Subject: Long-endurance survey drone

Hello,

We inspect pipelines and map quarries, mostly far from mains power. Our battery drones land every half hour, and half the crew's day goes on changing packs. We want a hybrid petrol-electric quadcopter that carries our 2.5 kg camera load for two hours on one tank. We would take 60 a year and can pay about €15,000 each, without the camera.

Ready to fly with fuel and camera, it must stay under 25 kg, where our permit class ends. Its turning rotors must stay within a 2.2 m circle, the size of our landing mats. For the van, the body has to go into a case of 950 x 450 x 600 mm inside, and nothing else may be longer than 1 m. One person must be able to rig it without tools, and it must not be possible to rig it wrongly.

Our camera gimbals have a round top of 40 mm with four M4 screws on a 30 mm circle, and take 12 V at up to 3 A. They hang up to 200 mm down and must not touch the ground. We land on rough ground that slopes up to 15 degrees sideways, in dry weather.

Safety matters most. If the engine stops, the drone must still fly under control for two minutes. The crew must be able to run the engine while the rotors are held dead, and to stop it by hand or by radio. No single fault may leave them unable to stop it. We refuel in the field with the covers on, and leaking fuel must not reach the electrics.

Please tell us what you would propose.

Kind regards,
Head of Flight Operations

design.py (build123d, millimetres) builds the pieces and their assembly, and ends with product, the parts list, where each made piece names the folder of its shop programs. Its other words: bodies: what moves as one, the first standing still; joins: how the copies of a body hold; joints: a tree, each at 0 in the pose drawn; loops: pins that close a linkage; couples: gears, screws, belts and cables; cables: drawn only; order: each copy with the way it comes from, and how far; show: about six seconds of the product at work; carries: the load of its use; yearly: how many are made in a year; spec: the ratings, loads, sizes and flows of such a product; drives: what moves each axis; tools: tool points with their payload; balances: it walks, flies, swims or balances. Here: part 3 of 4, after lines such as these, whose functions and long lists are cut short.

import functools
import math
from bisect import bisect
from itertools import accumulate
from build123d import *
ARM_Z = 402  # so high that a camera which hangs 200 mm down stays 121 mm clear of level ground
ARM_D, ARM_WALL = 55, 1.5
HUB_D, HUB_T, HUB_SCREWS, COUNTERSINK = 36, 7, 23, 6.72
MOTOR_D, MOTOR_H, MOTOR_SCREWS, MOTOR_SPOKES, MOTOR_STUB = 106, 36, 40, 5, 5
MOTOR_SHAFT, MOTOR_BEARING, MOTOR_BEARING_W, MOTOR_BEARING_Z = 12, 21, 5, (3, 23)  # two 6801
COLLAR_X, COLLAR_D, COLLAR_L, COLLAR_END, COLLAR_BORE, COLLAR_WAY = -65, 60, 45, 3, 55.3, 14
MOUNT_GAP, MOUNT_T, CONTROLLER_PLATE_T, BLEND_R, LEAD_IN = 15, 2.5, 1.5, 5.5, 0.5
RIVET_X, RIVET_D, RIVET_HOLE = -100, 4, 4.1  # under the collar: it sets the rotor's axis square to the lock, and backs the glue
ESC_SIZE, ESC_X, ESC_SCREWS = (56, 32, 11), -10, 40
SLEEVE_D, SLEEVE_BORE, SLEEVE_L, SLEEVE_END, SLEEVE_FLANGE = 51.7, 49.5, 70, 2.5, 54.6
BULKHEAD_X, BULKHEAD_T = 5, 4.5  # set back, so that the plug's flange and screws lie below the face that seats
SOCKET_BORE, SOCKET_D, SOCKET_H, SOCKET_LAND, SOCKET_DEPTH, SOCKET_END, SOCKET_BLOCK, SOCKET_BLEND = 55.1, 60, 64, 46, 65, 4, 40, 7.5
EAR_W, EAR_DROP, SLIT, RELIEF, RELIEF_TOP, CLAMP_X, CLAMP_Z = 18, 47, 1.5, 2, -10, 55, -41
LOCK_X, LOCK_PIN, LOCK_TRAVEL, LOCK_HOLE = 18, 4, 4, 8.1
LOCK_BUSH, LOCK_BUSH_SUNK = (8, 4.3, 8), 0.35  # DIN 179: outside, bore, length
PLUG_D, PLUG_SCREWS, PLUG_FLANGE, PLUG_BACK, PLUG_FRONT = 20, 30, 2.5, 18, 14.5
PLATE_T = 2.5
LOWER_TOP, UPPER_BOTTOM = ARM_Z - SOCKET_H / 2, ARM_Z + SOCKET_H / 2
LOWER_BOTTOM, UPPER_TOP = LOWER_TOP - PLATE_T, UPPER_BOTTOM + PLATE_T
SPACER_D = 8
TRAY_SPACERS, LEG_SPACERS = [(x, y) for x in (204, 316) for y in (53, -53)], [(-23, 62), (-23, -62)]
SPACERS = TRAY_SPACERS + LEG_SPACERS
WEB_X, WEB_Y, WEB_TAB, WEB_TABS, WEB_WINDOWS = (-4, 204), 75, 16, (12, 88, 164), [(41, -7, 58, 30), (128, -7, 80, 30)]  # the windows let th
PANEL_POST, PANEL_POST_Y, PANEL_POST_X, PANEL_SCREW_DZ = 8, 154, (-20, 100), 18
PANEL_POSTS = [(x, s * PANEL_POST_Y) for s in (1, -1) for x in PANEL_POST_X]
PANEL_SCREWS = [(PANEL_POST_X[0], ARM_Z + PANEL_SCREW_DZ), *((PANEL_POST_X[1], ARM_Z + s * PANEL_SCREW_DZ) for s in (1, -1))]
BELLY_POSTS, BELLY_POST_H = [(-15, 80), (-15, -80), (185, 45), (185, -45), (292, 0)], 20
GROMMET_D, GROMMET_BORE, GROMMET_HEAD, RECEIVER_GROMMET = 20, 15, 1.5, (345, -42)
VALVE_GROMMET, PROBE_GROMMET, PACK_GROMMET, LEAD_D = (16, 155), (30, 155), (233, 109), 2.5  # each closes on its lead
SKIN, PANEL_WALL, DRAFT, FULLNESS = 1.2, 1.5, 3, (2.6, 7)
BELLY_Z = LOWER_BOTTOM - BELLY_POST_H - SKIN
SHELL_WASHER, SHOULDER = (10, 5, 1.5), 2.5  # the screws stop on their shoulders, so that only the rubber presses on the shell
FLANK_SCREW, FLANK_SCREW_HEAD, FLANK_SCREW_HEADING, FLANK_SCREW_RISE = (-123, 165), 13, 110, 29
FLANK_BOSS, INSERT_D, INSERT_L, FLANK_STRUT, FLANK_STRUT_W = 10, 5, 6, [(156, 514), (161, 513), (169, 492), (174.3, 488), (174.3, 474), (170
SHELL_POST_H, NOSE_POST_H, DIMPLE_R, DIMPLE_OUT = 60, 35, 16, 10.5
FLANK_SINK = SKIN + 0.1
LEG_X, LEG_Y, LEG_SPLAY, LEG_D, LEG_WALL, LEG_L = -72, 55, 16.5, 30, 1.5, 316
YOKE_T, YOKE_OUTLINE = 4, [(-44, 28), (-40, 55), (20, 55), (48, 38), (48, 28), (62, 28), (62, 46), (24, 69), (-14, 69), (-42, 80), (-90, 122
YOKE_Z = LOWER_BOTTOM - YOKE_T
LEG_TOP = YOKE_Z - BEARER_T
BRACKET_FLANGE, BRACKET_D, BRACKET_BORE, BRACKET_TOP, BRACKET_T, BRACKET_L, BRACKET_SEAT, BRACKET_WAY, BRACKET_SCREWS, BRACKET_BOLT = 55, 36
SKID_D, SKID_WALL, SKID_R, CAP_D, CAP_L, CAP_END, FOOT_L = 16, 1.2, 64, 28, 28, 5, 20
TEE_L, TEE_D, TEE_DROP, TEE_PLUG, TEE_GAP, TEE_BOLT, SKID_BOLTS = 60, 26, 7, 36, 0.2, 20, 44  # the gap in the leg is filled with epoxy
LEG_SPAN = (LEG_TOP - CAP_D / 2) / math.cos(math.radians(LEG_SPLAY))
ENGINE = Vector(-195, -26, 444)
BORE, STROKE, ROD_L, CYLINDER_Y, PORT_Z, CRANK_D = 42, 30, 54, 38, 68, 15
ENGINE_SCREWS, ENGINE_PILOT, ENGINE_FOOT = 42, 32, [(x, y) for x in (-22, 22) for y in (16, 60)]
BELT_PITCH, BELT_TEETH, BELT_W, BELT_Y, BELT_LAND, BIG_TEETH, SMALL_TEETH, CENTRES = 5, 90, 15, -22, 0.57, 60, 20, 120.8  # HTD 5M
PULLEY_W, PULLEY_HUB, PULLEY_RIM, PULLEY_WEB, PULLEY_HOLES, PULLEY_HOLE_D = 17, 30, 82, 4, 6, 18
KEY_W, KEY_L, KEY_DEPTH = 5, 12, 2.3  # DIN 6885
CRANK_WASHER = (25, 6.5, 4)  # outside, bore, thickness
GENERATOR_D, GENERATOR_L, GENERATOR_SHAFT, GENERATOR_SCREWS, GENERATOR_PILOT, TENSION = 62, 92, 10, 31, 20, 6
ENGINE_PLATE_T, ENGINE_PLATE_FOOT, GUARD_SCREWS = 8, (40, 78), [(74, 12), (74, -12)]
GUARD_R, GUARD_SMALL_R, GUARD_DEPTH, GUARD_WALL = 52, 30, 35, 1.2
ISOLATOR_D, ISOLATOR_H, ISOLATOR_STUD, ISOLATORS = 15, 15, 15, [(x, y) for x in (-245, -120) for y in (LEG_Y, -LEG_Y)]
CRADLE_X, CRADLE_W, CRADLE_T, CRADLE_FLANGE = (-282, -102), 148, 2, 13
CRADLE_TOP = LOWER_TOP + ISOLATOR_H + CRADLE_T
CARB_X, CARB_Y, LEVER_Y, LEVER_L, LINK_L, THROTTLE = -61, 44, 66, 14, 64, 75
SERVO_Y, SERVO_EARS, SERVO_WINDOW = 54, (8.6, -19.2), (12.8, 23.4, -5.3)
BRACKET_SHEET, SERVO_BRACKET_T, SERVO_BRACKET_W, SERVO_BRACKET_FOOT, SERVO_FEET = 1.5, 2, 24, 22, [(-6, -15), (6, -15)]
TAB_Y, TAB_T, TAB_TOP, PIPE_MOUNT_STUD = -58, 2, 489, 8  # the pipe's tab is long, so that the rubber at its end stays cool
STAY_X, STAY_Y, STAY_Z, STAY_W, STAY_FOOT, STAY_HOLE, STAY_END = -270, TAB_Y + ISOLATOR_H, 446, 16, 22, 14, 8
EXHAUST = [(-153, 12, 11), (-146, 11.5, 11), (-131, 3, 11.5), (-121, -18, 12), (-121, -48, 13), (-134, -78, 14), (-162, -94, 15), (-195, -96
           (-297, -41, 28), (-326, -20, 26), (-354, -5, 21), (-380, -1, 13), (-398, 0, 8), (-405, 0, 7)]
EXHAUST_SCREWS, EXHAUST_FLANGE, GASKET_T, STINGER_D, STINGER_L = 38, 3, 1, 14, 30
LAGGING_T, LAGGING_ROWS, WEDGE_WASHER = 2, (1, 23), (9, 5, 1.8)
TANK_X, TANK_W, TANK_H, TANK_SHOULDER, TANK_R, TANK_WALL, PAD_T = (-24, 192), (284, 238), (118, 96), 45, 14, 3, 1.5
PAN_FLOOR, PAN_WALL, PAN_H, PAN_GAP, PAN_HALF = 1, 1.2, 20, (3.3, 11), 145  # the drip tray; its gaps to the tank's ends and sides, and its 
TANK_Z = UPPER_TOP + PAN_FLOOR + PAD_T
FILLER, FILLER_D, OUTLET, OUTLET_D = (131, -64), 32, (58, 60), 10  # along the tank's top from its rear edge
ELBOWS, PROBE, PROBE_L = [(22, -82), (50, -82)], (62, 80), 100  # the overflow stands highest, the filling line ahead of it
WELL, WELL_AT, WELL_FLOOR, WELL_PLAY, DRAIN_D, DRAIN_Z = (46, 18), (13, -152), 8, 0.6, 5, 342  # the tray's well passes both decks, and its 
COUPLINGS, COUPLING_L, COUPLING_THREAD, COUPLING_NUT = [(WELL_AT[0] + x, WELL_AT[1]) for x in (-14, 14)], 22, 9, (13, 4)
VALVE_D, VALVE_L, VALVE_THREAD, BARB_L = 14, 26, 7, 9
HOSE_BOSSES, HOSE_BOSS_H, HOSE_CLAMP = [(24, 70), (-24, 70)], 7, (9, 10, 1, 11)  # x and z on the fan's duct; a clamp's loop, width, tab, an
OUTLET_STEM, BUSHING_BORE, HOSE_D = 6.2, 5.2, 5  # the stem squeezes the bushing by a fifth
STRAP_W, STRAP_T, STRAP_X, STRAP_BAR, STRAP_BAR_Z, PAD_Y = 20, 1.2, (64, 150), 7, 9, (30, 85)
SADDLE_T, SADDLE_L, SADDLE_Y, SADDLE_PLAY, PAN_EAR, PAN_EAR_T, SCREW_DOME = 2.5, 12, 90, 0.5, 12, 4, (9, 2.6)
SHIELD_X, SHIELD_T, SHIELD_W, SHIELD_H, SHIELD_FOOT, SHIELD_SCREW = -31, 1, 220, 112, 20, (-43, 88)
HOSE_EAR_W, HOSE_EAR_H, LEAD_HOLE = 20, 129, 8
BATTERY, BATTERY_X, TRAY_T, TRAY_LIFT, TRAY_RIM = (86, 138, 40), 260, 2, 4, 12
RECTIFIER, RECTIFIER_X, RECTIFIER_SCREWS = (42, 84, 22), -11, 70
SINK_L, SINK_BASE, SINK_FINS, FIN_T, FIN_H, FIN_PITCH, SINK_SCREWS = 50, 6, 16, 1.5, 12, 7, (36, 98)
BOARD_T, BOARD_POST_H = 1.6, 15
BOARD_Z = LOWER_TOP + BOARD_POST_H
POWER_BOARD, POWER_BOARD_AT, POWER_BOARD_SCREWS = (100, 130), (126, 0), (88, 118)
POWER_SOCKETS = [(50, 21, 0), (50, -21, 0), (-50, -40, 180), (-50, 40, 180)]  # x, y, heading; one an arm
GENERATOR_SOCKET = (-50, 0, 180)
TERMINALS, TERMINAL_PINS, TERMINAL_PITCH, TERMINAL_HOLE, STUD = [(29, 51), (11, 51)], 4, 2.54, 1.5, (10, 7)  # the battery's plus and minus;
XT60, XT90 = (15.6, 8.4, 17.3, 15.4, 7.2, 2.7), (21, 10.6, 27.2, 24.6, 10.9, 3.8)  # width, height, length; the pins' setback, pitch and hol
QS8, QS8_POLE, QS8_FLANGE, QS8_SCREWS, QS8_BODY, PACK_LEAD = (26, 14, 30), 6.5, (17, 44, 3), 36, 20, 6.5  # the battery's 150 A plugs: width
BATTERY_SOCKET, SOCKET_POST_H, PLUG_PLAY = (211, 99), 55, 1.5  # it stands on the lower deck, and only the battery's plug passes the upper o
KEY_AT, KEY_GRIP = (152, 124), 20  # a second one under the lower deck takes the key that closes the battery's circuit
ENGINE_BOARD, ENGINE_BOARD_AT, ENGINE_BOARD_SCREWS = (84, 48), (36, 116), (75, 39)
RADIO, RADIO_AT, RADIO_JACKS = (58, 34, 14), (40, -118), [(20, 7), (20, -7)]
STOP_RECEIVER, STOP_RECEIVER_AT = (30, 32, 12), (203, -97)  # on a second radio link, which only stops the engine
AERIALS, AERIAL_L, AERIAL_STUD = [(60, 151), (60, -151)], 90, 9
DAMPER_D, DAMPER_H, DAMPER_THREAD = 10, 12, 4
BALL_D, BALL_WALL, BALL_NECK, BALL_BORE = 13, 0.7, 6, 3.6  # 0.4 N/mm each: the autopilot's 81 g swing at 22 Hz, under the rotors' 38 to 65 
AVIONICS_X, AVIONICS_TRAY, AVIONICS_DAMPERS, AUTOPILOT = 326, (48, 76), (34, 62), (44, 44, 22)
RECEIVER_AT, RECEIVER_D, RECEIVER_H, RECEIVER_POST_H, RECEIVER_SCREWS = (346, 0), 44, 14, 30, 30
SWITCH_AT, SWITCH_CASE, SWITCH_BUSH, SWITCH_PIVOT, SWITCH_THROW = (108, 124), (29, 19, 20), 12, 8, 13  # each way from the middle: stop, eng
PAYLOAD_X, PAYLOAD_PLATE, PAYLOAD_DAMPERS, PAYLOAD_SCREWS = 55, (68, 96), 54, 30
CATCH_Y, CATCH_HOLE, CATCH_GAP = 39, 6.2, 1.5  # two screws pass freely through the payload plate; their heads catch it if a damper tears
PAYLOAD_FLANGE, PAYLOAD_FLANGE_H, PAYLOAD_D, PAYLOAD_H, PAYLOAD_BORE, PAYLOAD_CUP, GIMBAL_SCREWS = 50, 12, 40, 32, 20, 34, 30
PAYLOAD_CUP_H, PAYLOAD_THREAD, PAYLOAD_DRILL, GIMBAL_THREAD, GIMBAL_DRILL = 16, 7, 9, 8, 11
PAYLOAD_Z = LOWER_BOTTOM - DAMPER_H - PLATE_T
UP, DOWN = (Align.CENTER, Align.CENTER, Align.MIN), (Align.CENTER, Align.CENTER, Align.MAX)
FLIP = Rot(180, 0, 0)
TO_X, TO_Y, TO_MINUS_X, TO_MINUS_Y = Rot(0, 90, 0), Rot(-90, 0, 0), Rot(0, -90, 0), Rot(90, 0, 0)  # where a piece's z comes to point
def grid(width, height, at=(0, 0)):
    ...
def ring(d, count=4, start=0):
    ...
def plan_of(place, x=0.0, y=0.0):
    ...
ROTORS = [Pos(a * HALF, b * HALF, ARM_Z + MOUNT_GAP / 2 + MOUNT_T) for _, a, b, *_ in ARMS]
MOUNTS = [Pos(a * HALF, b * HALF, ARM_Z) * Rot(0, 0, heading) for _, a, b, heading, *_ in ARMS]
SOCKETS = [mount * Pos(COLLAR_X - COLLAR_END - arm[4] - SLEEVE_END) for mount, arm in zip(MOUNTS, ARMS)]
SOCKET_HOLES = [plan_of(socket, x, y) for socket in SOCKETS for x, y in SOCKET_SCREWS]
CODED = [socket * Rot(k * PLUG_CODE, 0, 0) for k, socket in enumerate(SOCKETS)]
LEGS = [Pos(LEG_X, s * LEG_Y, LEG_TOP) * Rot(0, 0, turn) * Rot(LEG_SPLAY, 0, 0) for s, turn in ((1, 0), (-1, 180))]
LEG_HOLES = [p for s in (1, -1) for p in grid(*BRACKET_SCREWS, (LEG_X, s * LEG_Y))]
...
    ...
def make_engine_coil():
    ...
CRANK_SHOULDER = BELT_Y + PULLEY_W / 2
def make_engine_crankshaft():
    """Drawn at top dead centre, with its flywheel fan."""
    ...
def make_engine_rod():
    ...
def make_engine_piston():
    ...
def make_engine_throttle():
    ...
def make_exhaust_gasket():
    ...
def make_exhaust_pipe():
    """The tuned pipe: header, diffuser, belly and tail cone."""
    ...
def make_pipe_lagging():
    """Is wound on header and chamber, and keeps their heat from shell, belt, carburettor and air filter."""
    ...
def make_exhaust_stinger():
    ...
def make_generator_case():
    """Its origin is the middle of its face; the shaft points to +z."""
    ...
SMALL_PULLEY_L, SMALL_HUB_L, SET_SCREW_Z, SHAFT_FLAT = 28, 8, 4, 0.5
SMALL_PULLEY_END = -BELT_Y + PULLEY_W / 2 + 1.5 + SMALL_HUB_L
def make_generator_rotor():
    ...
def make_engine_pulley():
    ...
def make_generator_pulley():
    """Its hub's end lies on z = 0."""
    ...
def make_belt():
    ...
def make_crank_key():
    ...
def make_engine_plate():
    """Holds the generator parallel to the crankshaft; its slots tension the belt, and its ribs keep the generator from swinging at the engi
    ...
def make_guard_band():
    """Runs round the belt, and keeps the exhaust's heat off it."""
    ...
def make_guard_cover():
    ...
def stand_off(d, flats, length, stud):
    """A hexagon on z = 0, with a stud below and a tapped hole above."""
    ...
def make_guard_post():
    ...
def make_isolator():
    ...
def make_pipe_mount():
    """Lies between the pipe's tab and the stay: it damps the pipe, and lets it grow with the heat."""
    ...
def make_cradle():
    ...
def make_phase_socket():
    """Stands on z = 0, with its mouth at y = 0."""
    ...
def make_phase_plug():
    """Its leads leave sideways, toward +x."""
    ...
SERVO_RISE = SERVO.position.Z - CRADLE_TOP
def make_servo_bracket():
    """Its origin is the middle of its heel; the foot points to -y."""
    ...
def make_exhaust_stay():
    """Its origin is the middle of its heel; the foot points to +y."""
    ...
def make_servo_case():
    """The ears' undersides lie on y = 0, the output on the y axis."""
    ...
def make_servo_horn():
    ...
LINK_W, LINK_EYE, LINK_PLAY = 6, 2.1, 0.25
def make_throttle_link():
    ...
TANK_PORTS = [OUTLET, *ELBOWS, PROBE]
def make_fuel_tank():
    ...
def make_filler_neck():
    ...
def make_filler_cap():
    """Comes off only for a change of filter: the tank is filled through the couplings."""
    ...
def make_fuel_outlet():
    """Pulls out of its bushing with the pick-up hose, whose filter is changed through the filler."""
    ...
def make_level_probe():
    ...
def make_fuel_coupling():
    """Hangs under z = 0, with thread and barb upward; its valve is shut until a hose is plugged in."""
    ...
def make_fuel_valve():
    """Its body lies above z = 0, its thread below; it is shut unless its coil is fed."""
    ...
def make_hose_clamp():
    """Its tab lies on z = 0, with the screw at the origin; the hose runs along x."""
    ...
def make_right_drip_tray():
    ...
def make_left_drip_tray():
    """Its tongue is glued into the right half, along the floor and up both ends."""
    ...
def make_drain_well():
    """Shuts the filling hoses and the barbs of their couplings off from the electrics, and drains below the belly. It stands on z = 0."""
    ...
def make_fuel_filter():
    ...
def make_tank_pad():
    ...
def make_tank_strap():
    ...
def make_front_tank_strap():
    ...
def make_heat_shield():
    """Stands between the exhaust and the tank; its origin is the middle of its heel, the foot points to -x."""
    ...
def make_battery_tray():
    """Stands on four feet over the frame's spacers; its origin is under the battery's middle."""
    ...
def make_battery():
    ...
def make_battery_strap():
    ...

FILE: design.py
# ---------------------------------------------------------------- electrics and payload
SINK_W = (SINK_FINS - 1) * FIN_PITCH + FIN_T
RECTIFIER_HOLES = [(0, s * RECTIFIER_SCREWS / 2) for s in (1, -1)]
RECTIFIER_STUDS = [(-11, y) for y in (-18, 0, 18)] + [(11, y) for y in (9, -9)]  # three phases, plus, minus


def make_heat_sink():
    """Its fins stand in the rotors' wash, in an opening of the belly cover; its face lies on z = 0."""
    with BuildPart() as sink:
        Box(SINK_L, SINK_W, SINK_BASE, align=DOWN)
        with Locations((0, 0, -SINK_BASE)), GridLocations(0, FIN_PITCH, 1, SINK_FINS):
            Box(SINK_L, FIN_T, FIN_H, align=DOWN)
        for places, d in ((RECTIFIER_HOLES, 4), (grid(*SINK_SCREWS), 3)):
            with Locations(*places):
                Cylinder(d / 2, SINK_BASE, align=DOWN, mode=Mode.SUBTRACT)
    return sink.part


def make_rectifier():
    with BuildPart() as bridge:
        Box(*RECTIFIER[:2], 4, align=UP)
        Box(RECTIFIER[0], RECTIFIER_SCREWS - 12, RECTIFIER[2], align=UP)
        fillet(bridge.edges().filter_by(Axis.Z).group_by(SortBy.LENGTH)[0], 3)
        with Locations(*[(x, y, RECTIFIER[2]) for x, y in RECTIFIER_STUDS]):
            Cylinder(STUD[0] / 2, STUD[1], align=UP)
        with Locations(*RECTIFIER_HOLES):
            Cylinder(2.25, 4, align=UP, mode=Mode.SUBTRACT)
    return bridge.part


def flat_plate(size, t, holes, r=4):
    """A rounded rectangle with holes: pairs of places and diameter."""
    with BuildPart() as plate:
        with BuildSketch():
            RectangleRounded(*size, r)
            for places, d in holes:
                drilled(places, d)
        extrude(amount=t)
    return plate.part


TERMINAL_GRID = [((i - (TERMINAL_PINS - 1) / 2) * TERMINAL_PITCH, (k - (TERMINAL_PINS - 1) / 2) * TERMINAL_PITCH) for i in range(TERMINAL_PINS) for k in range(TERMINAL_PINS)]
TERMINAL_BASE = 2


def make_battery_terminal():
    """Stands on the board at z = 0."""
    with BuildPart() as terminal:
        Box(STUD[0], STUD[0], TERMINAL_BASE, align=UP)
        Cylinder(STUD[0] / 2 - 0.01, TERMINAL_BASE + STUD[1], align=UP)
        with Locations(*TERMINAL_GRID):
            Cylinder(TERMINAL_HOLE / 2 - 0.05, BOARD_T + 1.5, align=DOWN)
    return terminal.part


def make_terminal_boot():
    """Covers a stud that stands on z = 0; the lead leaves toward +x."""
    with BuildPart() as boot:
        Cylinder(STUD[0] / 2 + 1.5, STUD[1] + 1.5, align=UP)
        fillet(boot.edges().sort_by(Axis.Z)[-1], 1.5)
        Cylinder(0.97 * STUD[0] / 2, STUD[1], align=UP, mode=Mode.SUBTRACT)
        Box(STUD[0], PACK_LEAD, STUD[1], align=(Align.MIN, Align.CENTER, Align.MIN), mode=Mode.SUBTRACT)
    return boot.part


def make_power_board():
    pins = [([plan_of(Pos(x, y) * Rot(0, 0, turn), -setback, s * pitch / 2) for x, y, turn in places for s in (1, -1)], hole)
            for places, (*_, setback, pitch, hole) in ((POWER_SOCKETS, XT60), ([GENERATOR_SOCKET], XT90))]
    fields = [(x + u, y + v) for x, y in TERMINALS for u, v in TERMINAL_GRID]
    return flat_plate(POWER_BOARD, BOARD_T, [(grid(*POWER_BOARD_SCREWS), 3.2), *pins, (fields, TERMINAL_HOLE)], 3)


def make_engine_board():
    return flat_plate(ENGINE_BOARD, BOARD_T, [(grid(*ENGINE_BOARD_SCREWS), 3.2)], 3)


def make_avionics_tray():
    return flat_plate(AVIONICS_TRAY, PLATE_T, [(grid(*AVIONICS_DAMPERS), BALL_NECK), ([(0, 0)], 20)], 6)


def make_damping_ball():
    """Hollow; it stands on z = 0, and its two necks are buttoned into deck and tray."""
    neck, bore, mid = BALL_NECK / 2, BALL_BORE / 2, DAMPER_H / 2
    with BuildPart() as ball:
        with BuildSketch(Plane.XZ):
            with BuildLine():
                RadiusArc((neck + 1.5, 1), (BALL_D / 2, mid), -BALL_D / 2 - 0.75)
                Line((BALL_D / 2, mid), (BALL_D / 2 - BALL_WALL, mid))
                RadiusArc((BALL_D / 2 - BALL_WALL, mid), (neck + 1.5 - BALL_WALL, 1.3), BALL_D / 2)
                Polyline((neck + 1.5 - BALL_WALL, 1.3), (bore, 1.3), (bore, -PLATE_T - 2.5), (neck - 0.5, -PLATE_T - 2.5), (neck + 0.8, -PLATE_T - 0.5), (neck + 0.8, -PLATE_T), (neck, -PLATE_T), (neck, 0),
                         (neck + 1.5, 0), (neck + 1.5, 1))
            make_face()
        revolve(axis=Axis.Z)
        mirror(about=Plane.XY.offset(mid))
    return ball.part


def make_payload_plate():
    return flat_plate(PAYLOAD_PLATE, PLATE_T, [(grid(PAYLOAD_DAMPERS, PAYLOAD_DAMPERS) + grid(PAYLOAD_SCREWS, PAYLOAD_SCREWS), 3.4), ([(0, 0)], 20), ([(0, CATCH_Y), (0, -CATCH_Y)], CATCH_HOLE)], 6)


def make_payload_mount():
    """Hangs from z = 0; a gimbal is screwed to its lower face."""
    with BuildPart() as mount:
        with BuildSketch(Plane.XZ):
            Polygon((PAYLOAD_CUP / 2, 0), (PAYLOAD_CUP / 2, -PAYLOAD_CUP_H), (PAYLOAD_BORE / 2, -PAYLOAD_CUP_H), (PAYLOAD_BORE / 2, -PAYLOAD_H), (PAYLOAD_D / 2 - 1, -PAYLOAD_H),
                    (PAYLOAD_D / 2, 1 - PAYLOAD_H), (PAYLOAD_D / 2, -PAYLOAD_FLANGE_H), (PAYLOAD_FLANGE / 2, -PAYLOAD_FLANGE_H), (PAYLOAD_FLANGE / 2, 0), align=None)
        revolve(axis=Axis.Z)
        for x, y in grid(PAYLOAD_SCREWS, PAYLOAD_SCREWS):
            tapped(Pos(x, y), 3, PAYLOAD_THREAD, PAYLOAD_DRILL, 0.5)
        for x, y in ring(GIMBAL_SCREWS):
            tapped(Pos(x, y, -PAYLOAD_H) * FLIP, 4, GIMBAL_THREAD, GIMBAL_DRILL, 0.7)
    return mount.part


def make_payload_connector():
    with BuildPart() as connector:
        Cylinder(PAYLOAD_BORE / 2 - 0.1, 15, align=DOWN)
        Cylinder(PAYLOAD_BORE / 2 + 2, 2, align=UP)
        with Locations((0, 0, -15)):
            Cylinder(7, 9, align=UP, mode=Mode.SUBTRACT)
    return connector.part


def power_socket(width, height, length, setback, pitch, hole):
    """Lies on the board with its mouth at x = 0."""
    with BuildPart() as socket:
        Box(length, width, height, align=(Align.MAX, Align.CENTER, Align.MIN))
        with Locations((-setback, 0)), GridLocations(0, pitch, 1, 2):
            Cylinder(hole / 2 - 0.15, BOARD_T + 1.5, align=DOWN)
        with Locations((0, 0, height / 2)):
            Box(16, width - 2, height - 2, mode=Mode.SUBTRACT)
    return socket.part


def power_plug(width, height, length, *_):
    with BuildPart() as plug:
        Box(length - 5, width, height, align=(Align.MIN, Align.CENTER, Align.MIN))
        chamfer(plug.edges().filter_by(Axis.X).group_by(Axis.Y)[-1], height / 4)  # the key
        with Locations((0, 0, height / 2)):
            Box(15, width - 1.96, height - 1.96)
    return plug.part


def make_battery_socket():
    """Its flange lies on z = 0, with the mouth upward."""
    width, height, _ = QS8
    with BuildPart() as socket:
        Box(height, width, QS8_BODY, align=DOWN)
        Box(*QS8_FLANGE, align=UP)
        fillet(socket.edges().filter_by(Axis.Z), 2)
        with Locations((0, 0, QS8_FLANGE[2])):
            Box(height - 2, width - 2, 16, mode=Mode.SUBTRACT)
            with GridLocations(0, QS8_SCREWS, 1, 2):
                Cylinder(1.6, QS8_FLANGE[2], align=DOWN, mode=Mode.SUBTRACT)
    return socket.part


def make_battery_key():
    """A plug whose two poles are bridged inside its grip."""
    width, height, length = QS8
    with BuildPart() as key:
        add(power_plug(*QS8))
        with BuildSketch(Plane.XY.offset(height / 2)):
            with Locations((length - 6, 0)):
                Trapezoid(width - 6, KEY_GRIP, 100, rotation=-90, align=(Align.CENTER, Align.MIN))
        extrude(amount=3, both=True)
    return key.part


def make_autopilot():
    with BuildPart() as case:
        Box(*AUTOPILOT, align=UP)
        fillet(case.edges().filter_by(Axis.Z), 4)
        with Locations((-AUTOPILOT[0] / 2, 0, 6)), GridLocations(0, 11, 1, 3):  # sockets
            Box(2, 9, 5, mode=Mode.SUBTRACT)
    return case.part


def make_radio():
    with BuildPart() as radio:
        Box(*RADIO, align=UP)
        fillet(radio.edges().filter_by(Axis.Z), 3)
        with Locations(*RADIO_JACKS):
            Cylinder(3, RADIO[2] + 6, align=UP)
    return radio.part


def make_stop_receiver():
    with BuildPart() as receiver:
        Box(*STOP_RECEIVER, align=UP)
        fillet(receiver.edges().filter_by(Axis.Z), 3)
    return receiver.part


def make_aerial():
    """Hangs under z = 0, with its stud upward."""
    with BuildPart() as aerial:
        Cone(3, 4, AERIAL_L, align=DOWN)
        fillet(aerial.edges().sort_by(Axis.Z)[0], 2)
        Cylinder(5.5, 14, align=DOWN)
        Cylinder(3, AERIAL_STUD, align=UP)
    return aerial.part


def make_satellite_receiver():
    with BuildPart() as puck:
        Cylinder(RECEIVER_D / 2, RECEIVER_H, align=UP)
        fillet(puck.edges().sort_by(Axis.Z)[-1], 4)
        with Locations(*ring(RECEIVER_SCREWS, 3, 60)):
            Cylinder(1.5, 8, align=UP, mode=Mode.SUBTRACT)
    return puck.part


def make_switch_case():
    """Seats behind the plate at z = 0, with its bush along +z."""
    with BuildPart() as case:
        Box(*SWITCH_CASE, align=DOWN)
        Cylinder(SWITCH_BUSH / 2, 12, align=UP)
        with Locations((0, 0, SWITCH_PIVOT - 4.2)):
            Cylinder(4.2, 12, align=UP, mode=Mode.SUBTRACT)
    return case.part


def make_switch_lever():
    with BuildPart() as lever:
        with Locations((0, 0, SWITCH_PIVOT)):
            Sphere(4.15)
            Cylinder(2, 14, align=UP)
            with Locations((0, 0, 12)):  # the knob is pulled out of its gate before the lever moves
                Cone(3, 4, 18, align=UP)
    return lever.part


# ---------------------------------------------------------------- standard parts
PITCH = {2: 0.4, 3: 0.5, 4: 0.7, 5: 0.8, 6: 1}
HEADS = {"ISO7380": {3: (5.7, 1.65, 2), 4: (7.6, 2.2, 2.5), 5: (9.5, 2.75, 3), 6: (10.5, 3.3, 4)}, "ISO4762": {2: (3.8, 2, 1.5), 4: (7, 4, 3), 5: (8.5, 5, 4)}, "ISO10642": {3: (6.72, 1.86, 2)}, "ISO4026": {4: (4, 0, 2)}}
NUTS = {"ISO4032 M2": (2, 4, 1.6), "ISO4032 M4": (4, 7, 3.2), "ISO10511 M3": (3, 5.5, 4), "ISO10511 M4": (4, 7, 5), "DIN980 M4": (4, 7, 4.2), "ISO4035 M6x0.75": (6, 10, 3.2), "ISO4035 M8x1": (8, 13, 4), "ISO4035 M12x1": (12, 18, 6)}


@functools.cache
def screw(name):
    standard, size = name.split(" M")
    d, length = map(int, size.split("x"))
    head, high, key = HEADS[standard][d]
    rim = {"ISO7380": [(d / 2, 0), (head / 2, 0), (head / 2, 0.15 * high), (0.45 * head, 0.4 * high), (0.2 * head + 0.15, high)], "ISO4762": [(d / 2, 0), (head / 2, 0), (head / 2, 0.9 * high), (0.45 * head, high)],
           "ISO10642": [(d / 2, -high), (head / 2, 0)], "ISO4026": [(d / 2, 0)]}[standard]
    with BuildPart() as part:
        with BuildSketch(Plane.XZ):
            Polygon((0, -length), (0.38 * d, -length), (d / 2, 0.12 * d - length), *rim, (0, rim[-1][1]), align=None)
        revolve(axis=Axis.Z)
        with BuildSketch(Plane.XY.offset(rim[-1][1])):
            RegularPolygon(key / 2, 6, major_radius=False)
        extrude(amount=-0.55 * key, mode=Mode.SUBTRACT)
    return part.part


def shoulder_screw(head):
    """M4; its shoulder seats on z = 0."""
    with BuildPart() as part:
        with BuildSketch(Plane.XZ):
            Polygon((0, -5), (1.5, -5), (2, -4.5), (2, 0), (2.5, 0), (2.5, SHOULDER), (head / 2, SHOULDER), (head / 2, SHOULDER + 1), (head / 2 - 2, SHOULDER + 2.2), (0, SHOULDER + 2.2), align=None)
        revolve(axis=Axis.Z)
        with BuildSketch(Plane.XY.offset(SHOULDER + 2.2)):
            RegularPolygon(1.25, 6, major_radius=False)
        extrude(amount=-1.6, mode=Mode.SUBTRACT)
    return part.part


def make_exhaust_screw():
    """M5 x 16 with its captive wedge-lock washer, which bears on z = 0."""
    with BuildPart() as part:
        add(sleeve(*WEDGE_WASHER))
        with Locations((0, 0, WEDGE_WASHER[2])):
            add(screw("ISO4762 M5x16"))
    return part.part


@functools.cache
def nut(name):
    d, flats, high = NUTS[name]
    with BuildPart() as part:
        with BuildSketch():
            RegularPolygon(flats / 2, 6, major_radius=False)
            Circle(d / 2, mode=Mode.SUBTRACT)
        extrude(amount=high)
    return part.part


@functools.cache
def sleeve(outside, bore, length, depth=None):
    """A washer or spacer; with depth, a rubber buffer that is tapped so deep at both ends."""
    with BuildPart() as part:
        Cylinder(outside / 2, length, align=UP)
        with Locations(*[(0, 0, z) for z in ((0, length - depth) if depth else (0,))]):
            Cylinder(bore / 2, depth or length, align=UP, mode=Mode.SUBTRACT)
    return part.part


def grommet(hole, bore, panel):
    """Is pushed from above into a panel that lies on z = 0."""
    with BuildPart() as part:
        Cylinder(hole / 2, panel, align=UP)
        Cone(hole / 2 - 0.8, hole / 2 + 0.7, 2.5, align=DOWN)
        with Locations((0, 0, panel)):
            Cylinder(hole / 2 + 2, GROMMET_HEAD, align=UP)
        Cylinder(bore / 2, 20, mode=Mode.SUBTRACT)
    return part.part

SCREWS = {
    "Socket screw": "ISO7380 M4x8", "Post screw": "ISO7380 M4x10", "Tray screw": "ISO7380 M4x16", "Bracket screw": "ISO7380 M4x16", "Yoke screw": "ISO7380 M4x12",
    "Leg bolt": "ISO4762 M4x45", "Tee bolt": "ISO7380 M4x40", "Skid bolt": "ISO7380 M4x35", "Receptacle screw": "ISO7380 M3x6", "Plug screw": "ISO7380 M3x8",
    "Mount screw": "ISO7380 M3x8", "Controller screw": "ISO7380 M3x6", "Motor screw": "ISO7380 M4x8", "Propeller screw": "ISO10642 M3x12", "Sink screw": "ISO7380 M3x8", "Rectifier screw": "ISO4762 M4x10",
    "Board screw": "ISO7380 M3x8", "Damper screw": "ISO7380 M3x6", "Payload screw": "ISO7380 M3x8", "Belly screw": "ISO7380 M3x8", "Catch screw": "ISO7380 M4x25", "Engine foot screw": "ISO7380 M5x12",
    "Engine face screw": "ISO7380 M5x16", "Plate foot screw": "ISO7380 M4x10", "Generator screw": "ISO7380 M4x16", "Crank screw": "ISO7380 M6x16", "Pulley set screw": "ISO4026 M4x6", "Guard screw": "ISO7380 M6x10",
    "Stay screw": "ISO7380 M4x10", "Servo bracket screw": "ISO7380 M3x10", "Servo screw": "ISO4762 M2x5", "Link screw": "ISO4762 M2x8", "Shield screw": "ISO7380 M3x10",
    "Shell post screw": "ISO7380 M4x10", "Panel screw": "ISO7380 M3x12", "Battery socket screw": "ISO7380 M3x12", "Drip tray screw": "ISO7380 M3x12", "Hose clamp screw": "ISO7380 M4x8", "Socket post screw": "ISO7380 M3x10",
    "Phase socket screw": "ISO7380 M3x8", "Receiver screw": "ISO7380 M3x8",
}


def screws(name, places):
    return [place * screw(SCREWS[name]) for place in places]


def above(places, z):
    """Screws that go in from above, their heads on z."""
    return [Pos(x, y, z) for x, y in places]


def below(places, z):
    return [Pos(x, y, z) * FLIP for x, y in places]


PLATE_FACE = FACE * Pos(0, 0, ENGINE_PLATE_T)
SMALL_PULLEY = FACE * Pos(CENTRES, 0, SMALL_PULLEY_END) * FLIP
CARB = SET * Pos(CARB_X, LEVER_Y, PORT_Z)
HORN_PLACE = SERVO * Pos(0, LEVER_Y - SERVO_Y)
LINK_PINS = [place * Pos(IDLE) for place in (HORN_PLACE, CARB)]
LOCK_SEATS = [socket * Pos(LOCK_X, 0, -SOCKET_H / 2 - PLATE_T) * FLIP for socket in SOCKETS]
LOCKS = [seat * Pos(0, 0, LOCK_THREAD - LOCK_DEPTH) for seat in LOCK_SEATS]
ON_BOARD = Pos(*POWER_BOARD_AT, BOARD_Z + BOARD_T)
*ARM_FEEDS, GENERATOR_FEED = (ON_BOARD * Pos(x, y) * Rot(0, 0, turn) for x, y, turn in (*POWER_SOCKETS, GENERATOR_SOCKET))
BOARD_STUDS = [ON_BOARD * Pos(x, y, TERMINAL_BASE) * Rot(0, 0, 90) for x, y in TERMINALS]
BOOTS = [Pos(RECTIFIER_X + x, y, LOWER_BOTTOM + RECTIFIER[2]) * Rot(0, 0, 180 * (x < 0)) for x, y in RECTIFIER_STUDS] + BOARD_STUDS
VALVE = Pos(SHIELD_X, OUTLET[1], UPPER_TOP + HOSE_EAR_H) * TO_X
HOSE_ENDS = [TANK_TOP * Pos(*OUTLET, 7) * TO_MINUS_X * Pos(0, 0, 7), VALVE * Pos(0, 0, VALVE_L + 2), VALVE * FLIP * Pos(0, 0, VALVE_THREAD + 2),
             SET * Pos(CARB_X, CARB_Y - 9, PORT_Z + 18)]  # on the barbs of outlet, valve and carburettor
HOSE_CLAMPS = [SET * seat for seat in HOSE_SEATS]
ELBOW_PLACES = [TANK_TOP * Pos(at) * Rot(0, 0, 90) for at in ELBOWS]
FILL_ENDS = [elbow * Pos(0, 0, 7) * TO_MINUS_X * Pos(0, 0, 7) for elbow in ELBOW_PLACES] + above(COUPLINGS, LOWER_BOTTOM + COUPLING_THREAD + 2)
KEY_SOCKET = Pos(*KEY_AT, LOWER_BOTTOM) * Rot(0, 0, 90) * FLIP
KEY_PORT = KEY_SOCKET * Pos(0, 0, QS8_FLANGE[2]) * TO_MINUS_X * Pos(0, 0, -QS8[1] / 2)
RECEIVER_Z = UPPER_TOP + RECEIVER_POST_H
PACK_SOCKET_Z = LOWER_TOP + SOCKET_POST_H
BATTERY_PORT = Pos(*BATTERY_SOCKET, PACK_SOCKET_Z + QS8_FLANGE[2]) * TO_MINUS_X * Pos(0, 0, -QS8[1] / 2)
AVIONICS_Z = LOWER_TOP + DAMPER_H
SWITCH = Pos(*SWITCH_AT, LOWER_TOP) * Rot(0, 0, 90) * FLIP

if __name__ == "__main__":
    each = lambda places, piece: [place * piece for place in places]
    assembly = Compound(children=[
        Pos(0, 0, LOWER_BOTTOM) * make_lower_plate(),  # Lower plate-1
        Pos(0, 0, UPPER_BOTTOM) * make_upper_plate(),  # Upper plate-1
        *each([Pos(0, s * WEB_Y + PLATE_T / 2, ARM_Z) * TO_MINUS_Y for s in (1, -1)], make_frame_web()),  # Frame web
        *each(SOCKETS, make_arm_socket()),  # Arm socket
        *each(CODED, make_arm_receptacle()),  # Arm receptacle
        *screws("Receptacle screw", [s * Pos(-SOCKET_END - PLUG_FLANGE, k * PLUG_SCREWS / 2) * TO_MINUS_X for s in CODED for k in (1, -1)]),  # Receptacle screw
        *screws("Socket screw", below([hole for hole in SOCKET_HOLES if hole not in YOKE_HOLES], LOWER_BOTTOM) + above(SOCKET_HOLES, UPPER_TOP)),  # Socket screw
        *each(LOCKS, make_lock_body()),  # Lock body
        *each(LOCKS, make_lock_pin()),  # Lock pin
        *each(LOCK_SEATS, nut("ISO4035 M8x1")),  # Lock nut
        *each([s * Pos(CLAMP_X, EAR_W / 2, CLAMP_Z) * TO_Y for s in SOCKETS], make_clamp_screw()),  # Clamp screw
        *each(above(SPACERS, LOWER_TOP), make_frame_spacer()),  # Frame spacer
        *each(above(PANEL_POSTS, ARM_Z), make_panel_post()),  # Panel post
        *screws("Post screw", below(TRAY_SPACERS + PANEL_POSTS, LOWER_BOTTOM) + above(LEG_SPACERS + PANEL_POSTS, UPPER_TOP)),  # Post screw
        *each([Pos(PAYLOAD_X, 0, LOWER_BOTTOM), Pos(*RECEIVER_GROMMET, UPPER_BOTTOM)], grommet(GROMMET_D, GROMMET_BORE, PLATE_T)),  # Grommet
        *each(above(DECK_GROMMETS, UPPER_BOTTOM), grommet(LEAD_HOLE, LEAD_D, PLATE_T)),  # Deck grommet

        *each(SOCKETS, make_arm_sleeve()),  # Arm sleeve
        *each(CODED, make_arm_plug()),  # Arm plug
        *screws("Plug screw", [s * Pos(BULKHEAD_X - PLUG_FLANGE, k * PLUG_SCREWS / 2) * TO_MINUS_X for s in CODED for k in (1, -1)]),  # Plug screw
        *each([s * Pos(LOCK_X, 0, LOCK_BUSH_SUNK - ARM_D / 2) for s in SOCKETS], sleeve(*LOCK_BUSH)),  # Lock bush
        *each([s * Pos(SLEEVE_END) for s in SOCKETS[:2]], make_front_arm()),  # Front arm
        *each([s * Pos(SLEEVE_END) for s in SOCKETS[2:]], make_rear_arm()),  # Rear arm
        *each([m * Pos(COLLAR_X) for m in MOUNTS], make_motor_collar()),  # Motor collar
        *each([m * Pos(RIVET_X, 0, -COLLAR_D / 2) * FLIP for m in MOUNTS], make_collar_rivet()),  # Collar rivet
        *each([m * Pos(0, 0, MOUNT_GAP / 2) for m in MOUNTS], make_motor_plate()),  # Motor plate
        *each([m * Pos(0, 0, -MOUNT_GAP / 2 - CONTROLLER_PLATE_T) for m in MOUNTS], make_controller_plate()),  # Controller plate
        *each([m * Pos(x, y, -MOUNT_GAP / 2) for m in MOUNTS for x, y in MOUNT_HOLES[2:]], sleeve(6, 3, MOUNT_GAP)),  # Mount spacer
        *screws("Mount screw", [m * p for m in MOUNTS for p in above(MOUNT_HOLES, MOUNT_GAP / 2 + MOUNT_T) + below(MOUNT_HOLES, -MOUNT_GAP / 2 - CONTROLLER_PLATE_T)]),  # Mount screw
        *each([m * Pos(ESC_X, 0, -MOUNT_GAP / 2) for m in MOUNTS], make_speed_controller()),  # Speed controller
        *screws("Controller screw", [m * p for m in MOUNTS for p in below(ESC_HOLES, -MOUNT_GAP / 2 - CONTROLLER_PLATE_T)]),  # Controller screw
        *each([m * Pos(0, 0, MOUNT_GAP / 2 + MOUNT_T) for m in MOUNTS], make_motor_base()),  # Motor base
        *each([m * Pos(0, 0, MOUNT_GAP / 2 + MOUNT_T) for m in MOUNTS], make_motor_stator()),  # Motor stator
        *each([r * Pos(0, 0, z) for r in ROTORS for z in MOTOR_BEARING_Z], make_motor_bearing()),  # Motor bearing
        *each(ROTORS, make_motor_bell()),  # Motor bell
        *each(ROTORS, make_motor_shaft()),  # Motor shaft
        *screws("Motor screw", [m * p for m in MOUNTS for p in below(ring(MOTOR_SCREWS, 4, 45), MOUNT_GAP / 2)]),  # Motor screw
        *each([r * Pos(0, 0, MOTOR_H) for r in ROTORS[0::2]], make_clockwise_propeller()),  # Clockwise propeller
        *each([r * Pos(0, 0, MOTOR_H) for r in ROTORS[1::2]], make_anticlockwise_propeller()),  # Anticlockwise propeller
        *screws("Propeller screw", [r * p for r in ROTORS for p in above(ring(HUB_SCREWS, 4, 45), MOTOR_H + HUB_T)]),  # Propeller screw

        Pos(0, 0, YOKE_Z) * make_leg_yoke(),  # Leg yoke-1
        *screws("Yoke screw", below(YOKE_HOLES + LEG_SPACERS, YOKE_Z)),  # Yoke screw
        *each([Pos(0, s * LEG_Y, YOKE_Z) for s in (1, -1)], make_engine_bearer()),  # Engine bearer
        *each(above(ISOLATORS, YOKE_Z), sleeve(12, 4.3, YOKE_T)),  # Bearer spacer
        *screws("Catch screw", below(YOKE_TOES, PAYLOAD_Z - CATCH_GAP)),  # Catch screw
        *each(below(YOKE_TOES, YOKE_Z), nut("ISO4032 M4")),  # Catch nut
        *each(above(YOKE_TOES, LOWER_TOP), nut("ISO10511 M4")),  # Yoke nut
        *each(LEGS, make_leg_bracket()),  # Leg bracket
        *screws("Bracket screw", above(LEG_HOLES, LOWER_TOP)),  # Bracket screw
        *each([leg * Pos(0, 0, -BRACKET_SEAT) for leg in LEGS], make_leg()),  # Leg
        *screws("Leg bolt", [leg * Pos(BRACKET_D / 2, 0, -BRACKET_BOLT) * TO_X for leg in LEGS]),  # Leg bolt
        *each([leg * Pos(-BRACKET_D / 2, 0, -BRACKET_BOLT) * TO_MINUS_X for leg in LEGS], nut("ISO10511 M4")),  # Leg nut
        *each([leg * Pos(0, 0, -LEG_SPAN) * LEG_FACE for leg in LEGS], make_skid_tee()),  # Skid tee
        *screws("Tee bolt", [leg * Pos(LEG_D / 2, 0, LEG_BOLTS[1] - BRACKET_SEAT) * TO_X for leg in LEGS]),  # Tee bolt
        *each([leg * Pos(-LEG_D / 2, 0, LEG_BOLTS[1] - BRACKET_SEAT) * TO_MINUS_X for leg in LEGS], nut("ISO10511 M4")),  # Tee nut
        *each(SKIDS, make_skid()),  # Skid
        *screws("Skid bolt", [skid * Pos(x, TEE_D / 2) * TO_Y for skid in SKIDS for x, _ in ring(SKID_BOLTS, 2)]),  # Skid bolt
        *each([skid * Pos(x, -TEE_D / 2) * TO_MINUS_Y for skid in SKIDS for x, _ in ring(SKID_BOLTS, 2)], nut("ISO10511 M4")),  # Skid nut
        *each([skid * foot for skid in SKIDS for foot in SKID_FEET], make_skid_foot()),  # Skid foot
        *each([skid * tip * Pos(0, 0, CAP_END) * FLIP for skid in SKIDS for tip in SKID_TIPS], make_skid_cap()),  # Skid cap

        *each(above(ISOLATORS, LOWER_TOP), make_isolator()),  # Isolator
        *each(above(ISOLATORS, CRADLE_TOP) + below(ISOLATORS, LEG_TOP), nut("ISO10511 M4")),  # Isolator nut
        Pos(0, 0, CRADLE_TOP) * make_cradle(),  # Cradle-1
        PHASE_PORT * make_phase_socket(),  # Phase socket-1
        *screws("Phase socket screw", below(PHASE_HOLES, CRADLE_TOP - CRADLE_T)),  # Phase socket screw
        PHASE_PORT * make_phase_plug(),  # Phase plug-1
        SET * make_engine_block(),  # Engine block-1
        SET * make_engine_fan_cover(),  # Engine fan cover-1
        SET * make_engine_starter_handle(),  # Engine starter handle-1
        SET * make_engine_carburettor(),  # Engine carburettor-1
        SET * make_engine_air_filter(),  # Engine air filter-1
        SET * make_engine_spark_plug(),  # Engine spark plug-1
        SET * make_engine_coil(),  # Engine coil-1
        SET * make_engine_crankshaft(),  # Engine crankshaft-1
        SET * BARREL * Pos(0, 0, STROKE / 2) * make_engine_rod(),  # Engine rod-1
        SET * BARREL * Pos(0, 0, STROKE / 2 + ROD_L) * make_engine_piston(),  # Engine piston-1
        CARB * make_engine_throttle(),  # Engine throttle-1
        *screws("Engine foot screw", below(CRADLE_HOLES, CRADLE_TOP - CRADLE_T)),  # Engine foot screw
        FACE * make_engine_plate(),  # Engine plate-1
        *screws("Engine face screw", [PLATE_FACE * Pos(p) for p in grid(ENGINE_SCREWS, ENGINE_SCREWS)]),  # Engine face screw
        *screws("Plate foot screw", below(PLATE_FOOT_HOLES, CRADLE_TOP - CRADLE_T)),  # Plate foot screw
        FACE * Pos(CENTRES) * make_generator_case(),  # Generator case-1
        FACE * Pos(CENTRES) * make_generator_rotor(),  # Generator rotor-1
        *screws("Generator screw", [PLATE_FACE * Pos(p) for p in grid(GENERATOR_SCREWS, GENERATOR_SCREWS, (CENTRES, 0))]),  # Generator screw
        SET * Pos(0, BELT_Y, CRANK_D / 2 + KEY_DEPTH - 0.2 - KEY_W) * make_crank_key(),  # Crank key-1
        FACE * Pos(0, 0, -CRANK_SHOULDER) * make_engine_pulley(),  # Engine pulley-1
        FACE * Pos(0, 0, PULLEY_W - CRANK_SHOULDER) * sleeve(*CRANK_WASHER),  # Crank washer-1
        *screws("Crank screw", [FACE * Pos(0, 0, PULLEY_W - CRANK_SHOULDER + CRANK_WASHER[2])]),  # Crank screw
        SMALL_PULLEY * make_generator_pulley(),  # Generator pulley-1
        *screws("Pulley set screw", [SMALL_PULLEY * Pos(0, 0, SET_SCREW_Z) * way * Pos(0, 0, GENERATOR_SHAFT / 2 - seat + 6) for way, seat in ((TO_X, SHAFT_FLAT), (TO_Y, 0.01))]),  # Pulley set screw
        FACE * Pos(0, 0, -BELT_Y) * make_belt(),  # Belt-1
        *each([PLATE_FACE * p for p in above(GUARD_SCREWS, 0)], make_guard_post()),  # Guard post
        PLATE_FACE * make_guard_band(),  # Guard band-1
        PLATE_FACE * Pos(0, 0, GUARD_DEPTH) * make_guard_cover(),  # Guard cover-1
        *screws("Guard screw", [PLATE_FACE * p for p in above(GUARD_SCREWS, GUARD_DEPTH + GUARD_WALL)]),  # Guard screw
        Pos(0, 0, ENGINE.Z + PORT_Z) * make_exhaust_gasket(),  # Exhaust gasket-1
        Pos(0, 0, ENGINE.Z + PORT_Z) * make_exhaust_pipe(),  # Exhaust pipe-1
        Pos(0, 0, ENGINE.Z + PORT_Z) * make_pipe_lagging(),  # Pipe lagging-1
        Pos(*EXHAUST[-1][:2], ENGINE.Z + PORT_Z) * TO_MINUS_X * make_exhaust_stinger(),  # Exhaust stinger-1
        *each([Pos(*EXHAUST[0][:2], ENGINE.Z + PORT_Z + s * EXHAUST_SCREWS / 2) * TO_X for s in (1, -1)], make_exhaust_screw()),  # Exhaust screw
        Pos(STAY_X, STAY_Y, CRADLE_TOP) * make_exhaust_stay(),  # Exhaust stay-1
        Pos(STAY_X, TAB_Y, STAY_Z) * TO_Y * make_pipe_mount(),  # Pipe mount-1
        *screws("Stay screw", below([STAY_FOOT_HOLE], CRADLE_TOP - CRADLE_T)),  # Stay screw
        *each([*above([STAY_FOOT_HOLE], CRADLE_TOP + BRACKET_SHEET), Pos(STAY_X, STAY_Y + BRACKET_SHEET, STAY_Z) * TO_Y, Pos(STAY_X, TAB_Y - TAB_T, STAY_Z) * TO_MINUS_Y], nut("DIN980 M4")),  # Stay nut
        SERVO * Pos(0, 0, -SERVO_RISE) * make_servo_bracket(),  # Servo bracket-1
        *screws("Servo bracket screw", above(SERVO_FOOT_HOLES, CRADLE_TOP + SERVO_BRACKET_T)),  # Servo bracket screw
        *each(below(SERVO_FOOT_HOLES, CRADLE_TOP - CRADLE_T), nut("ISO10511 M3")),  # Servo bracket nut
        SERVO * make_servo_case(),  # Servo case-1
        HORN_PLACE * make_servo_horn(),  # Servo horn-1
        *screws("Servo screw", [SERVO * Pos(0, 2.5, z) * TO_Y for z in SERVO_EARS]),  # Servo screw
        LINK_PINS[0] * Pos(0, 3 + LINK_PLAY + BRACKET_SHEET) * TO_MINUS_Y * make_throttle_link(),  # Throttle link-1
        *screws("Link screw", [pin * Pos(0, 3 + BRACKET_SHEET + 2 * LINK_PLAY) * TO_Y for pin in LINK_PINS]),  # Link screw
        *each([pin * TO_MINUS_Y for pin in LINK_PINS], nut("ISO4032 M2")),  # Link nut

        Pos(0, 0, UPPER_TOP) * make_left_drip_tray(),  # Left drip tray-1
        Pos(0, 0, UPPER_TOP) * make_right_drip_tray(),  # Right drip tray-1
        Pos(0, 0, LOWER_BOTTOM) * make_drain_well(),  # Drain well-1
        *screws("Drip tray screw", above(PAN_HOLES, UPPER_TOP + PAN_EAR_T)),  # Drip tray screw
        *each(below(PAN_HOLES, UPPER_BOTTOM), nut("ISO10511 M3")),  # Drip tray nut
        *each([Pos(sum(TANK_X) / 2, s * y, UPPER_TOP + PAN_FLOOR) for y in PAD_Y for s in (1, -1)], make_tank_pad()),  # Tank pad
        Pos(0, 0, TANK_Z) * make_fuel_tank(),  # Fuel tank-1
        TANK_TOP * Pos(FILLER) * make_filler_neck(),  # Filler neck-1
        TANK_TOP * Pos(FILLER) * make_filler_cap(),  # Filler cap-1
        *each([TANK_TOP * p for p in above(TANK_PORTS, -TANK_WALL)], grommet(OUTLET_D, BUSHING_BORE, TANK_WALL)),  # Outlet bushing
        TANK_TOP * Pos(OUTLET) * make_fuel_outlet(),  # Fuel outlet-1
        *each(ELBOW_PLACES, make_fuel_outlet()),  # Tank elbow
        TANK_TOP * Pos(PROBE) * make_level_probe(),  # Level probe-1
        *each(above(COUPLINGS, LOWER_BOTTOM), make_fuel_coupling()),  # Fuel coupling
        *each(above(COUPLINGS, LOWER_BOTTOM + WELL_FLOOR - COUPLING_NUT[1]), nut("ISO4035 M8x1")),  # Coupling nut
        *each(HOSE_ENDS + FILL_ENDS, sleeve(HOSE_D + 1.2, HOSE_D, 4)),  # Hose clip
        FILTER * make_fuel_filter(),  # Fuel filter-1
        Pos(0, 0, TANK_Z) * make_tank_strap(),  # Tank strap-1
        Pos(0, 0, TANK_Z) * make_front_tank_strap(),  # Front tank strap-1
        Pos(SHIELD_X, 0, UPPER_TOP) * make_heat_shield(),  # Heat shield-1
        VALVE * make_fuel_valve(),  # Fuel valve-1
        VALVE * FLIP * Pos(0, 0, SHIELD_T) * nut("ISO4035 M8x1"),  # Valve nut-1
        *each(HOSE_CLAMPS, make_hose_clamp()),  # Hose clamp
        *screws("Hose clamp screw", [clamp * Pos(0, 0, HOSE_CLAMP[2]) for clamp in HOSE_CLAMPS]),  # Hose clamp screw
        *screws("Shield screw", above(SHIELD_HOLES, UPPER_TOP + SHIELD_T)),  # Shield screw
        *each(below(SHIELD_HOLES, UPPER_BOTTOM), nut("ISO10511 M3")),  # Shield nut
        Pos(BATTERY_X, 0, UPPER_TOP) * make_battery_tray(),  # Battery tray-1
        *screws("Tray screw", above(TRAY_SPACERS, UPPER_TOP + TRAY_LIFT + TRAY_T)),  # Tray screw
        Pos(BATTERY_X, 0, UPPER_TOP + TRAY_LIFT + TRAY_T) * make_battery(),  # Battery-1
        Pos(BATTERY_X, 0, UPPER_TOP) * make_battery_strap(),  # Battery strap-1
        *each([Pos(*BATTERY_SOCKET, PACK_SOCKET_Z), KEY_SOCKET], make_battery_socket()),  # Battery socket
        *each(above(BATTERY_SOCKET_HOLES, LOWER_TOP), sleeve(6, 3, SOCKET_POST_H, POST_THREAD)),  # Socket post
        *screws("Socket post screw", below(BATTERY_SOCKET_HOLES, LOWER_BOTTOM) + above(BATTERY_SOCKET_HOLES, PACK_SOCKET_Z + QS8_FLANGE[2])),  # Socket post screw
        *screws("Battery socket screw", below(KEY_HOLES, LOWER_BOTTOM - QS8_FLANGE[2])),  # Battery socket screw
        *each(above(KEY_HOLES, LOWER_TOP), nut("ISO10511 M3")),  # Battery socket nut
        BATTERY_PORT * power_plug(*QS8),  # Battery plug-1
        KEY_PORT * make_battery_key(),  # Battery key-1

        Pos(RECTIFIER_X, 0, LOWER_BOTTOM) * make_heat_sink(),  # Heat sink-1
        *screws("Sink screw", above(SINK_HOLES, LOWER_TOP)),  # Sink screw
        Pos(RECTIFIER_X, 0, LOWER_BOTTOM) * make_rectifier(),  # Rectifier-1
        *screws("Rectifier screw", [Pos(RECTIFIER_X) * p for p in above(RECTIFIER_HOLES, LOWER_BOTTOM + 4)]),  # Rectifier screw
        *each(above(BOARD_HOLES, LOWER_TOP), sleeve(6, 3, BOARD_POST_H)),  # Board post
        *screws("Board screw", below(BOARD_HOLES, LOWER_BOTTOM) + above(BOARD_HOLES, BOARD_Z + BOARD_T)),  # Board screw
        Pos(*POWER_BOARD_AT, BOARD_Z) * make_power_board(),  # Power board-1
        *each(ARM_FEEDS, power_socket(*XT60)),  # Feed socket
        *each(ARM_FEEDS, power_plug(*XT60)),  # Feed plug
        GENERATOR_FEED * power_socket(*XT90),  # Main socket-1
        GENERATOR_FEED * power_plug(*XT90),  # Main plug-1

        *each([ON_BOARD * Pos(at) for at in TERMINALS], make_battery_terminal()),  # Battery terminal
        *each(BOOTS, make_terminal_boot()),  # Terminal boot
        Pos(*ENGINE_BOARD_AT, BOARD_Z) * make_engine_board(),  # Engine board-1
        Pos(*RADIO_AT, LOWER_TOP) * make_radio(),  # Radio-1
        Pos(*STOP_RECEIVER_AT, LOWER_TOP) * make_stop_receiver(),  # Stop receiver-1
        *each(above(AERIALS, LOWER_BOTTOM), make_aerial()),  # Aerial
        *each(above(AERIALS, LOWER_TOP), nut("ISO4035 M6x0.75")),  # Aerial nut
        *each(above(AVIONICS_HOLES, LOWER_TOP), make_damping_ball()),  # Damping ball
        *each(below(PAYLOAD_HOLES, LOWER_BOTTOM), sleeve(DAMPER_D, 3, DAMPER_H, DAMPER_THREAD)),  # Damper
        *screws("Damper screw", above(PAYLOAD_HOLES, LOWER_TOP) + below(PAYLOAD_HOLES, PAYLOAD_Z)),  # Damper screw
        Pos(AVIONICS_X, 0, AVIONICS_Z) * make_avionics_tray(),  # Avionics tray-1
        Pos(AVIONICS_X, 0, AVIONICS_Z + PLATE_T) * make_autopilot(),  # Autopilot-1
        Pos(*RECEIVER_AT, RECEIVER_Z) * make_satellite_receiver(),  # Satellite receiver-1
        *each(below(RECEIVER_HOLES, RECEIVER_Z), stand_off(3, 5.5, RECEIVER_POST_H, 6)),  # Receiver post
        *screws("Receiver screw", below(RECEIVER_HOLES, UPPER_BOTTOM)),  # Receiver screw
        SWITCH * make_switch_case(),  # Switch case-1
        SWITCH * make_switch_lever(),  # Switch lever-1
        SWITCH * Pos(0, 0, PLATE_T) * nut("ISO4035 M12x1"),  # Switch nut-1
        Pos(PAYLOAD_X, 0, PAYLOAD_Z) * make_payload_plate(),  # Payload plate-1
        Pos(PAYLOAD_X, 0, PAYLOAD_Z) * make_payload_mount(),  # Payload mount-1
        Pos(PAYLOAD_X, 0, PAYLOAD_Z - PAYLOAD_CUP_H) * make_payload_connector(),  # Payload connector-1
        *screws("Payload screw", above(grid(PAYLOAD_SCREWS, PAYLOAD_SCREWS, (PAYLOAD_X, 0)), PAYLOAD_Z + PLATE_T)),  # Payload screw

        *each(below(BELLY_POSTS, LOWER_BOTTOM), sleeve(6, 3, BELLY_POST_H)),  # Belly post
        *screws("Belly screw", above(BELLY_POSTS, LOWER_TOP) + below(BELLY_POSTS, BELLY_Z)),  # Belly screw
        Pos() * make_belly_cover(),  # Belly cover-1
        *each([Pos(x, y, UPPER_TOP) for x, y, _ in SHELL_HOLES[:2]], make_shell_post()),  # Shell post
        *each([Pos(x, y, UPPER_TOP) for x, y, _ in SHELL_HOLES[2:]], sleeve(SPACER_D, 4, NOSE_POST_H)),  # Nose post
        *screws("Shell post screw", below([(x, y) for x, y, _ in SHELL_HOLES], UPPER_BOTTOM)),  # Shell post screw
        Pos() * make_upper_shell(),  # Upper shell-1
        Pos() * make_heat_mat(),  # Heat mat-1
        *each([Pos(p) for p in SHELL_HOLES] + [flank_seat(1), flank_seat(-1)], sleeve(*SHELL_WASHER)),  # Shell washer
        *each([Pos(x, y, z - SKIN) for x, y, z in SHELL_HOLES], shoulder_screw(SHELL_WASHER[0])),  # Shell screw
        *each([flank_seat(s) * Pos(0, 0, -FLANK_SINK) for s in (1, -1)], shoulder_screw(FLANK_SCREW_HEAD)),  # Flank screw
        *each([flank_seat(s) * Pos(0, 0, -FLANK_SINK - INSERT_L) for s in (1, -1)], sleeve(INSERT_D, 4, INSERT_L)),  # Panel insert
        Pos() * make_left_panel(),  # Left panel-1
        Pos() * make_right_panel(),  # Right panel-1
        *screws("Panel screw", [Pos(x, s * (PANEL_POST_Y + PANEL_POST / 2 + 4), z) * way for s, way in ((1, TO_Y), (-1, TO_MINUS_Y)) for x, z in PANEL_SCREWS]),  # Panel screw
    ])


# ---------------------------------------------------------------- product
def first(name, count, skip=0):
    return [f"{name}-{n}" for n in range(skip + 1, skip + count + 1)]


def thread(d, start, end, male=False, pitch=None):
    return {"male": male, "d": d, "pitch": pitch or PITCH[d], "from": list(start), "to": list(end)}


def made(material, finish):
    return {"material": material, "finish": finish}


def bought(name, material, finish, grams, *threads):
    return {"bought": name, "material": material, "finish": finish, "grams": grams, **({"threads": list(threads)} if threads else {})}


def buffer_threads(d, height, depth):
    """Tapped holes at both ends, or studs if the depth is negative."""
    return thread(d, (0, 0, 0), (0, 0, depth), depth < 0), thread(d, (0, 0, height), (0, 0, height - depth), depth < 0)


def round_spacer(d, length, grams):
    return bought(f"aluminium round spacer M{d} x {length:g}, threaded", "aluminium 6061", "aluminium", grams, thread(d, (0, 0, 0), (0, 0, length)))


CARBON = "phenolic laminate"
SKIN_SHEET = "ASA"
ALLOY, BENT_ALLOY, HARD_ALLOY, STAINLESS = "aluminium 6061-T6", "aluminium 5052-H32", "aluminium 7075-T6", "stainless steel 304"
PURPLE, BLACK, CARBON_LOOK, WHITE, GREY = "#8a0f9e anodised", "black anodised", "#2b2b2d plastic", "white plastic", "#6b6c68 paint"
MOTOR = "brushless outrunner motor 9615, 100 KV, 48 V 1600 W, 3.2 N m peak"
TWO_STROKE = "two-stroke petrol engine 42 cc, 3.6 kW, air-cooled, with recoil starter, magneto and carburettor"
DYNAMO = "brushless inrunner generator 62 x 92, 550 KV, 48 V 3000 W, with its own fan"
SILENCER = "tuned exhaust pipe for a 42 cc two-stroke, with stinger"
SERVO_UNIT = "digital micro servo 23 x 12, 20 g, metal gears, 5 V, 0.4 N m"
PLUNGER = "index plunger M8x1, pin 4, travel 4, without rest position"
STOP_SWITCH = "sealed toggle switch M12, on-on-on, 4PDT, locking lever, 250 V 5 A, 1500 V between contacts"

MADE = {
    "Upper shell": made(SKIN_SHEET, WHITE), "Belly cover": made(SKIN_SHEET, WHITE), "Left panel": made("PA12", WHITE), "Right panel": made("PA12", WHITE),
    **{name: made(CARBON, CARBON_LOOK) for name in ("Lower plate", "Upper plate", "Frame web", "Avionics tray", "Payload plate", "Front arm", "Rear arm", "Leg")},
    "Skid": made(ALLOY, BLACK),
    **{name: made(ALLOY, PURPLE) for name in ("Arm socket", "Motor collar")},
    **{name: made(HARD_ALLOY, PURPLE) for name in ("Motor plate", "Controller plate")},
    **{name: made(ALLOY, BLACK) for name in ("Frame spacer", "Shell post", "Panel post", "Arm sleeve", "Leg bracket", "Engine plate", "Heat sink", "Payload mount")},
    **{name: made(BENT_ALLOY, "aluminium") for name in ("Cradle", "Engine bearer", "Servo bracket", "Heat shield", "Guard band", "Guard cover")},
    **{name: made(STAINLESS, "stainless steel") for name in ("Exhaust stay", "Throttle link")},
    **{name: made("PA12", "black plastic") for name in ("Skid tee", "Battery tray", "Left drip tray", "Right drip tray", "Drain well")},
    "Leg yoke": made(HARD_ALLOY, BLACK), "Fuel tank": made("HDPE", "#e4e2d6 plastic"), "Tank pad": made("rubber NBR", "black rubber"),
    "Power board": made("FR4", "green"), "Engine board": made("FR4", "green"),
}
BOUGHT = {
    **{name: {"bought": size} for name, size in SCREWS.items()},
    "Propeller screw": {"bought": SCREWS["Propeller screw"], "finish": GREY},
    **{name: {"bought": SCREWS[name], "finish": "stainless steel"} for name in ("Mount screw", "Panel screw")},
    **{name: {"bought": "ISO10511 M4"} for name in ("Yoke nut", "Leg nut", "Tee nut", "Skid nut", "Isolator nut")},
    **{name: {"bought": "ISO10511 M3"} for name in ("Servo bracket nut", "Shield nut", "Battery socket nut", "Drip tray nut")},
    **{name: {"bought": "ISO4035 M8x1"} for name in ("Lock nut", "Coupling nut", "Valve nut")},
    "Link nut": {"bought": "ISO4032 M2"},
    "Catch nut": {"bought": "ISO4032 M4"},
    "Switch nut": {"bought": "ISO4035 M12x1"},
    "Aerial nut": {"bought": "ISO4035 M6x0.75"},
    "Stay nut": bought("all-metal lock nut DIN 980 V, M4", STAINLESS, "stainless steel", 1, thread(4, (0, 0, 0), (0, 0, NUTS["DIN980 M4"][2]))),
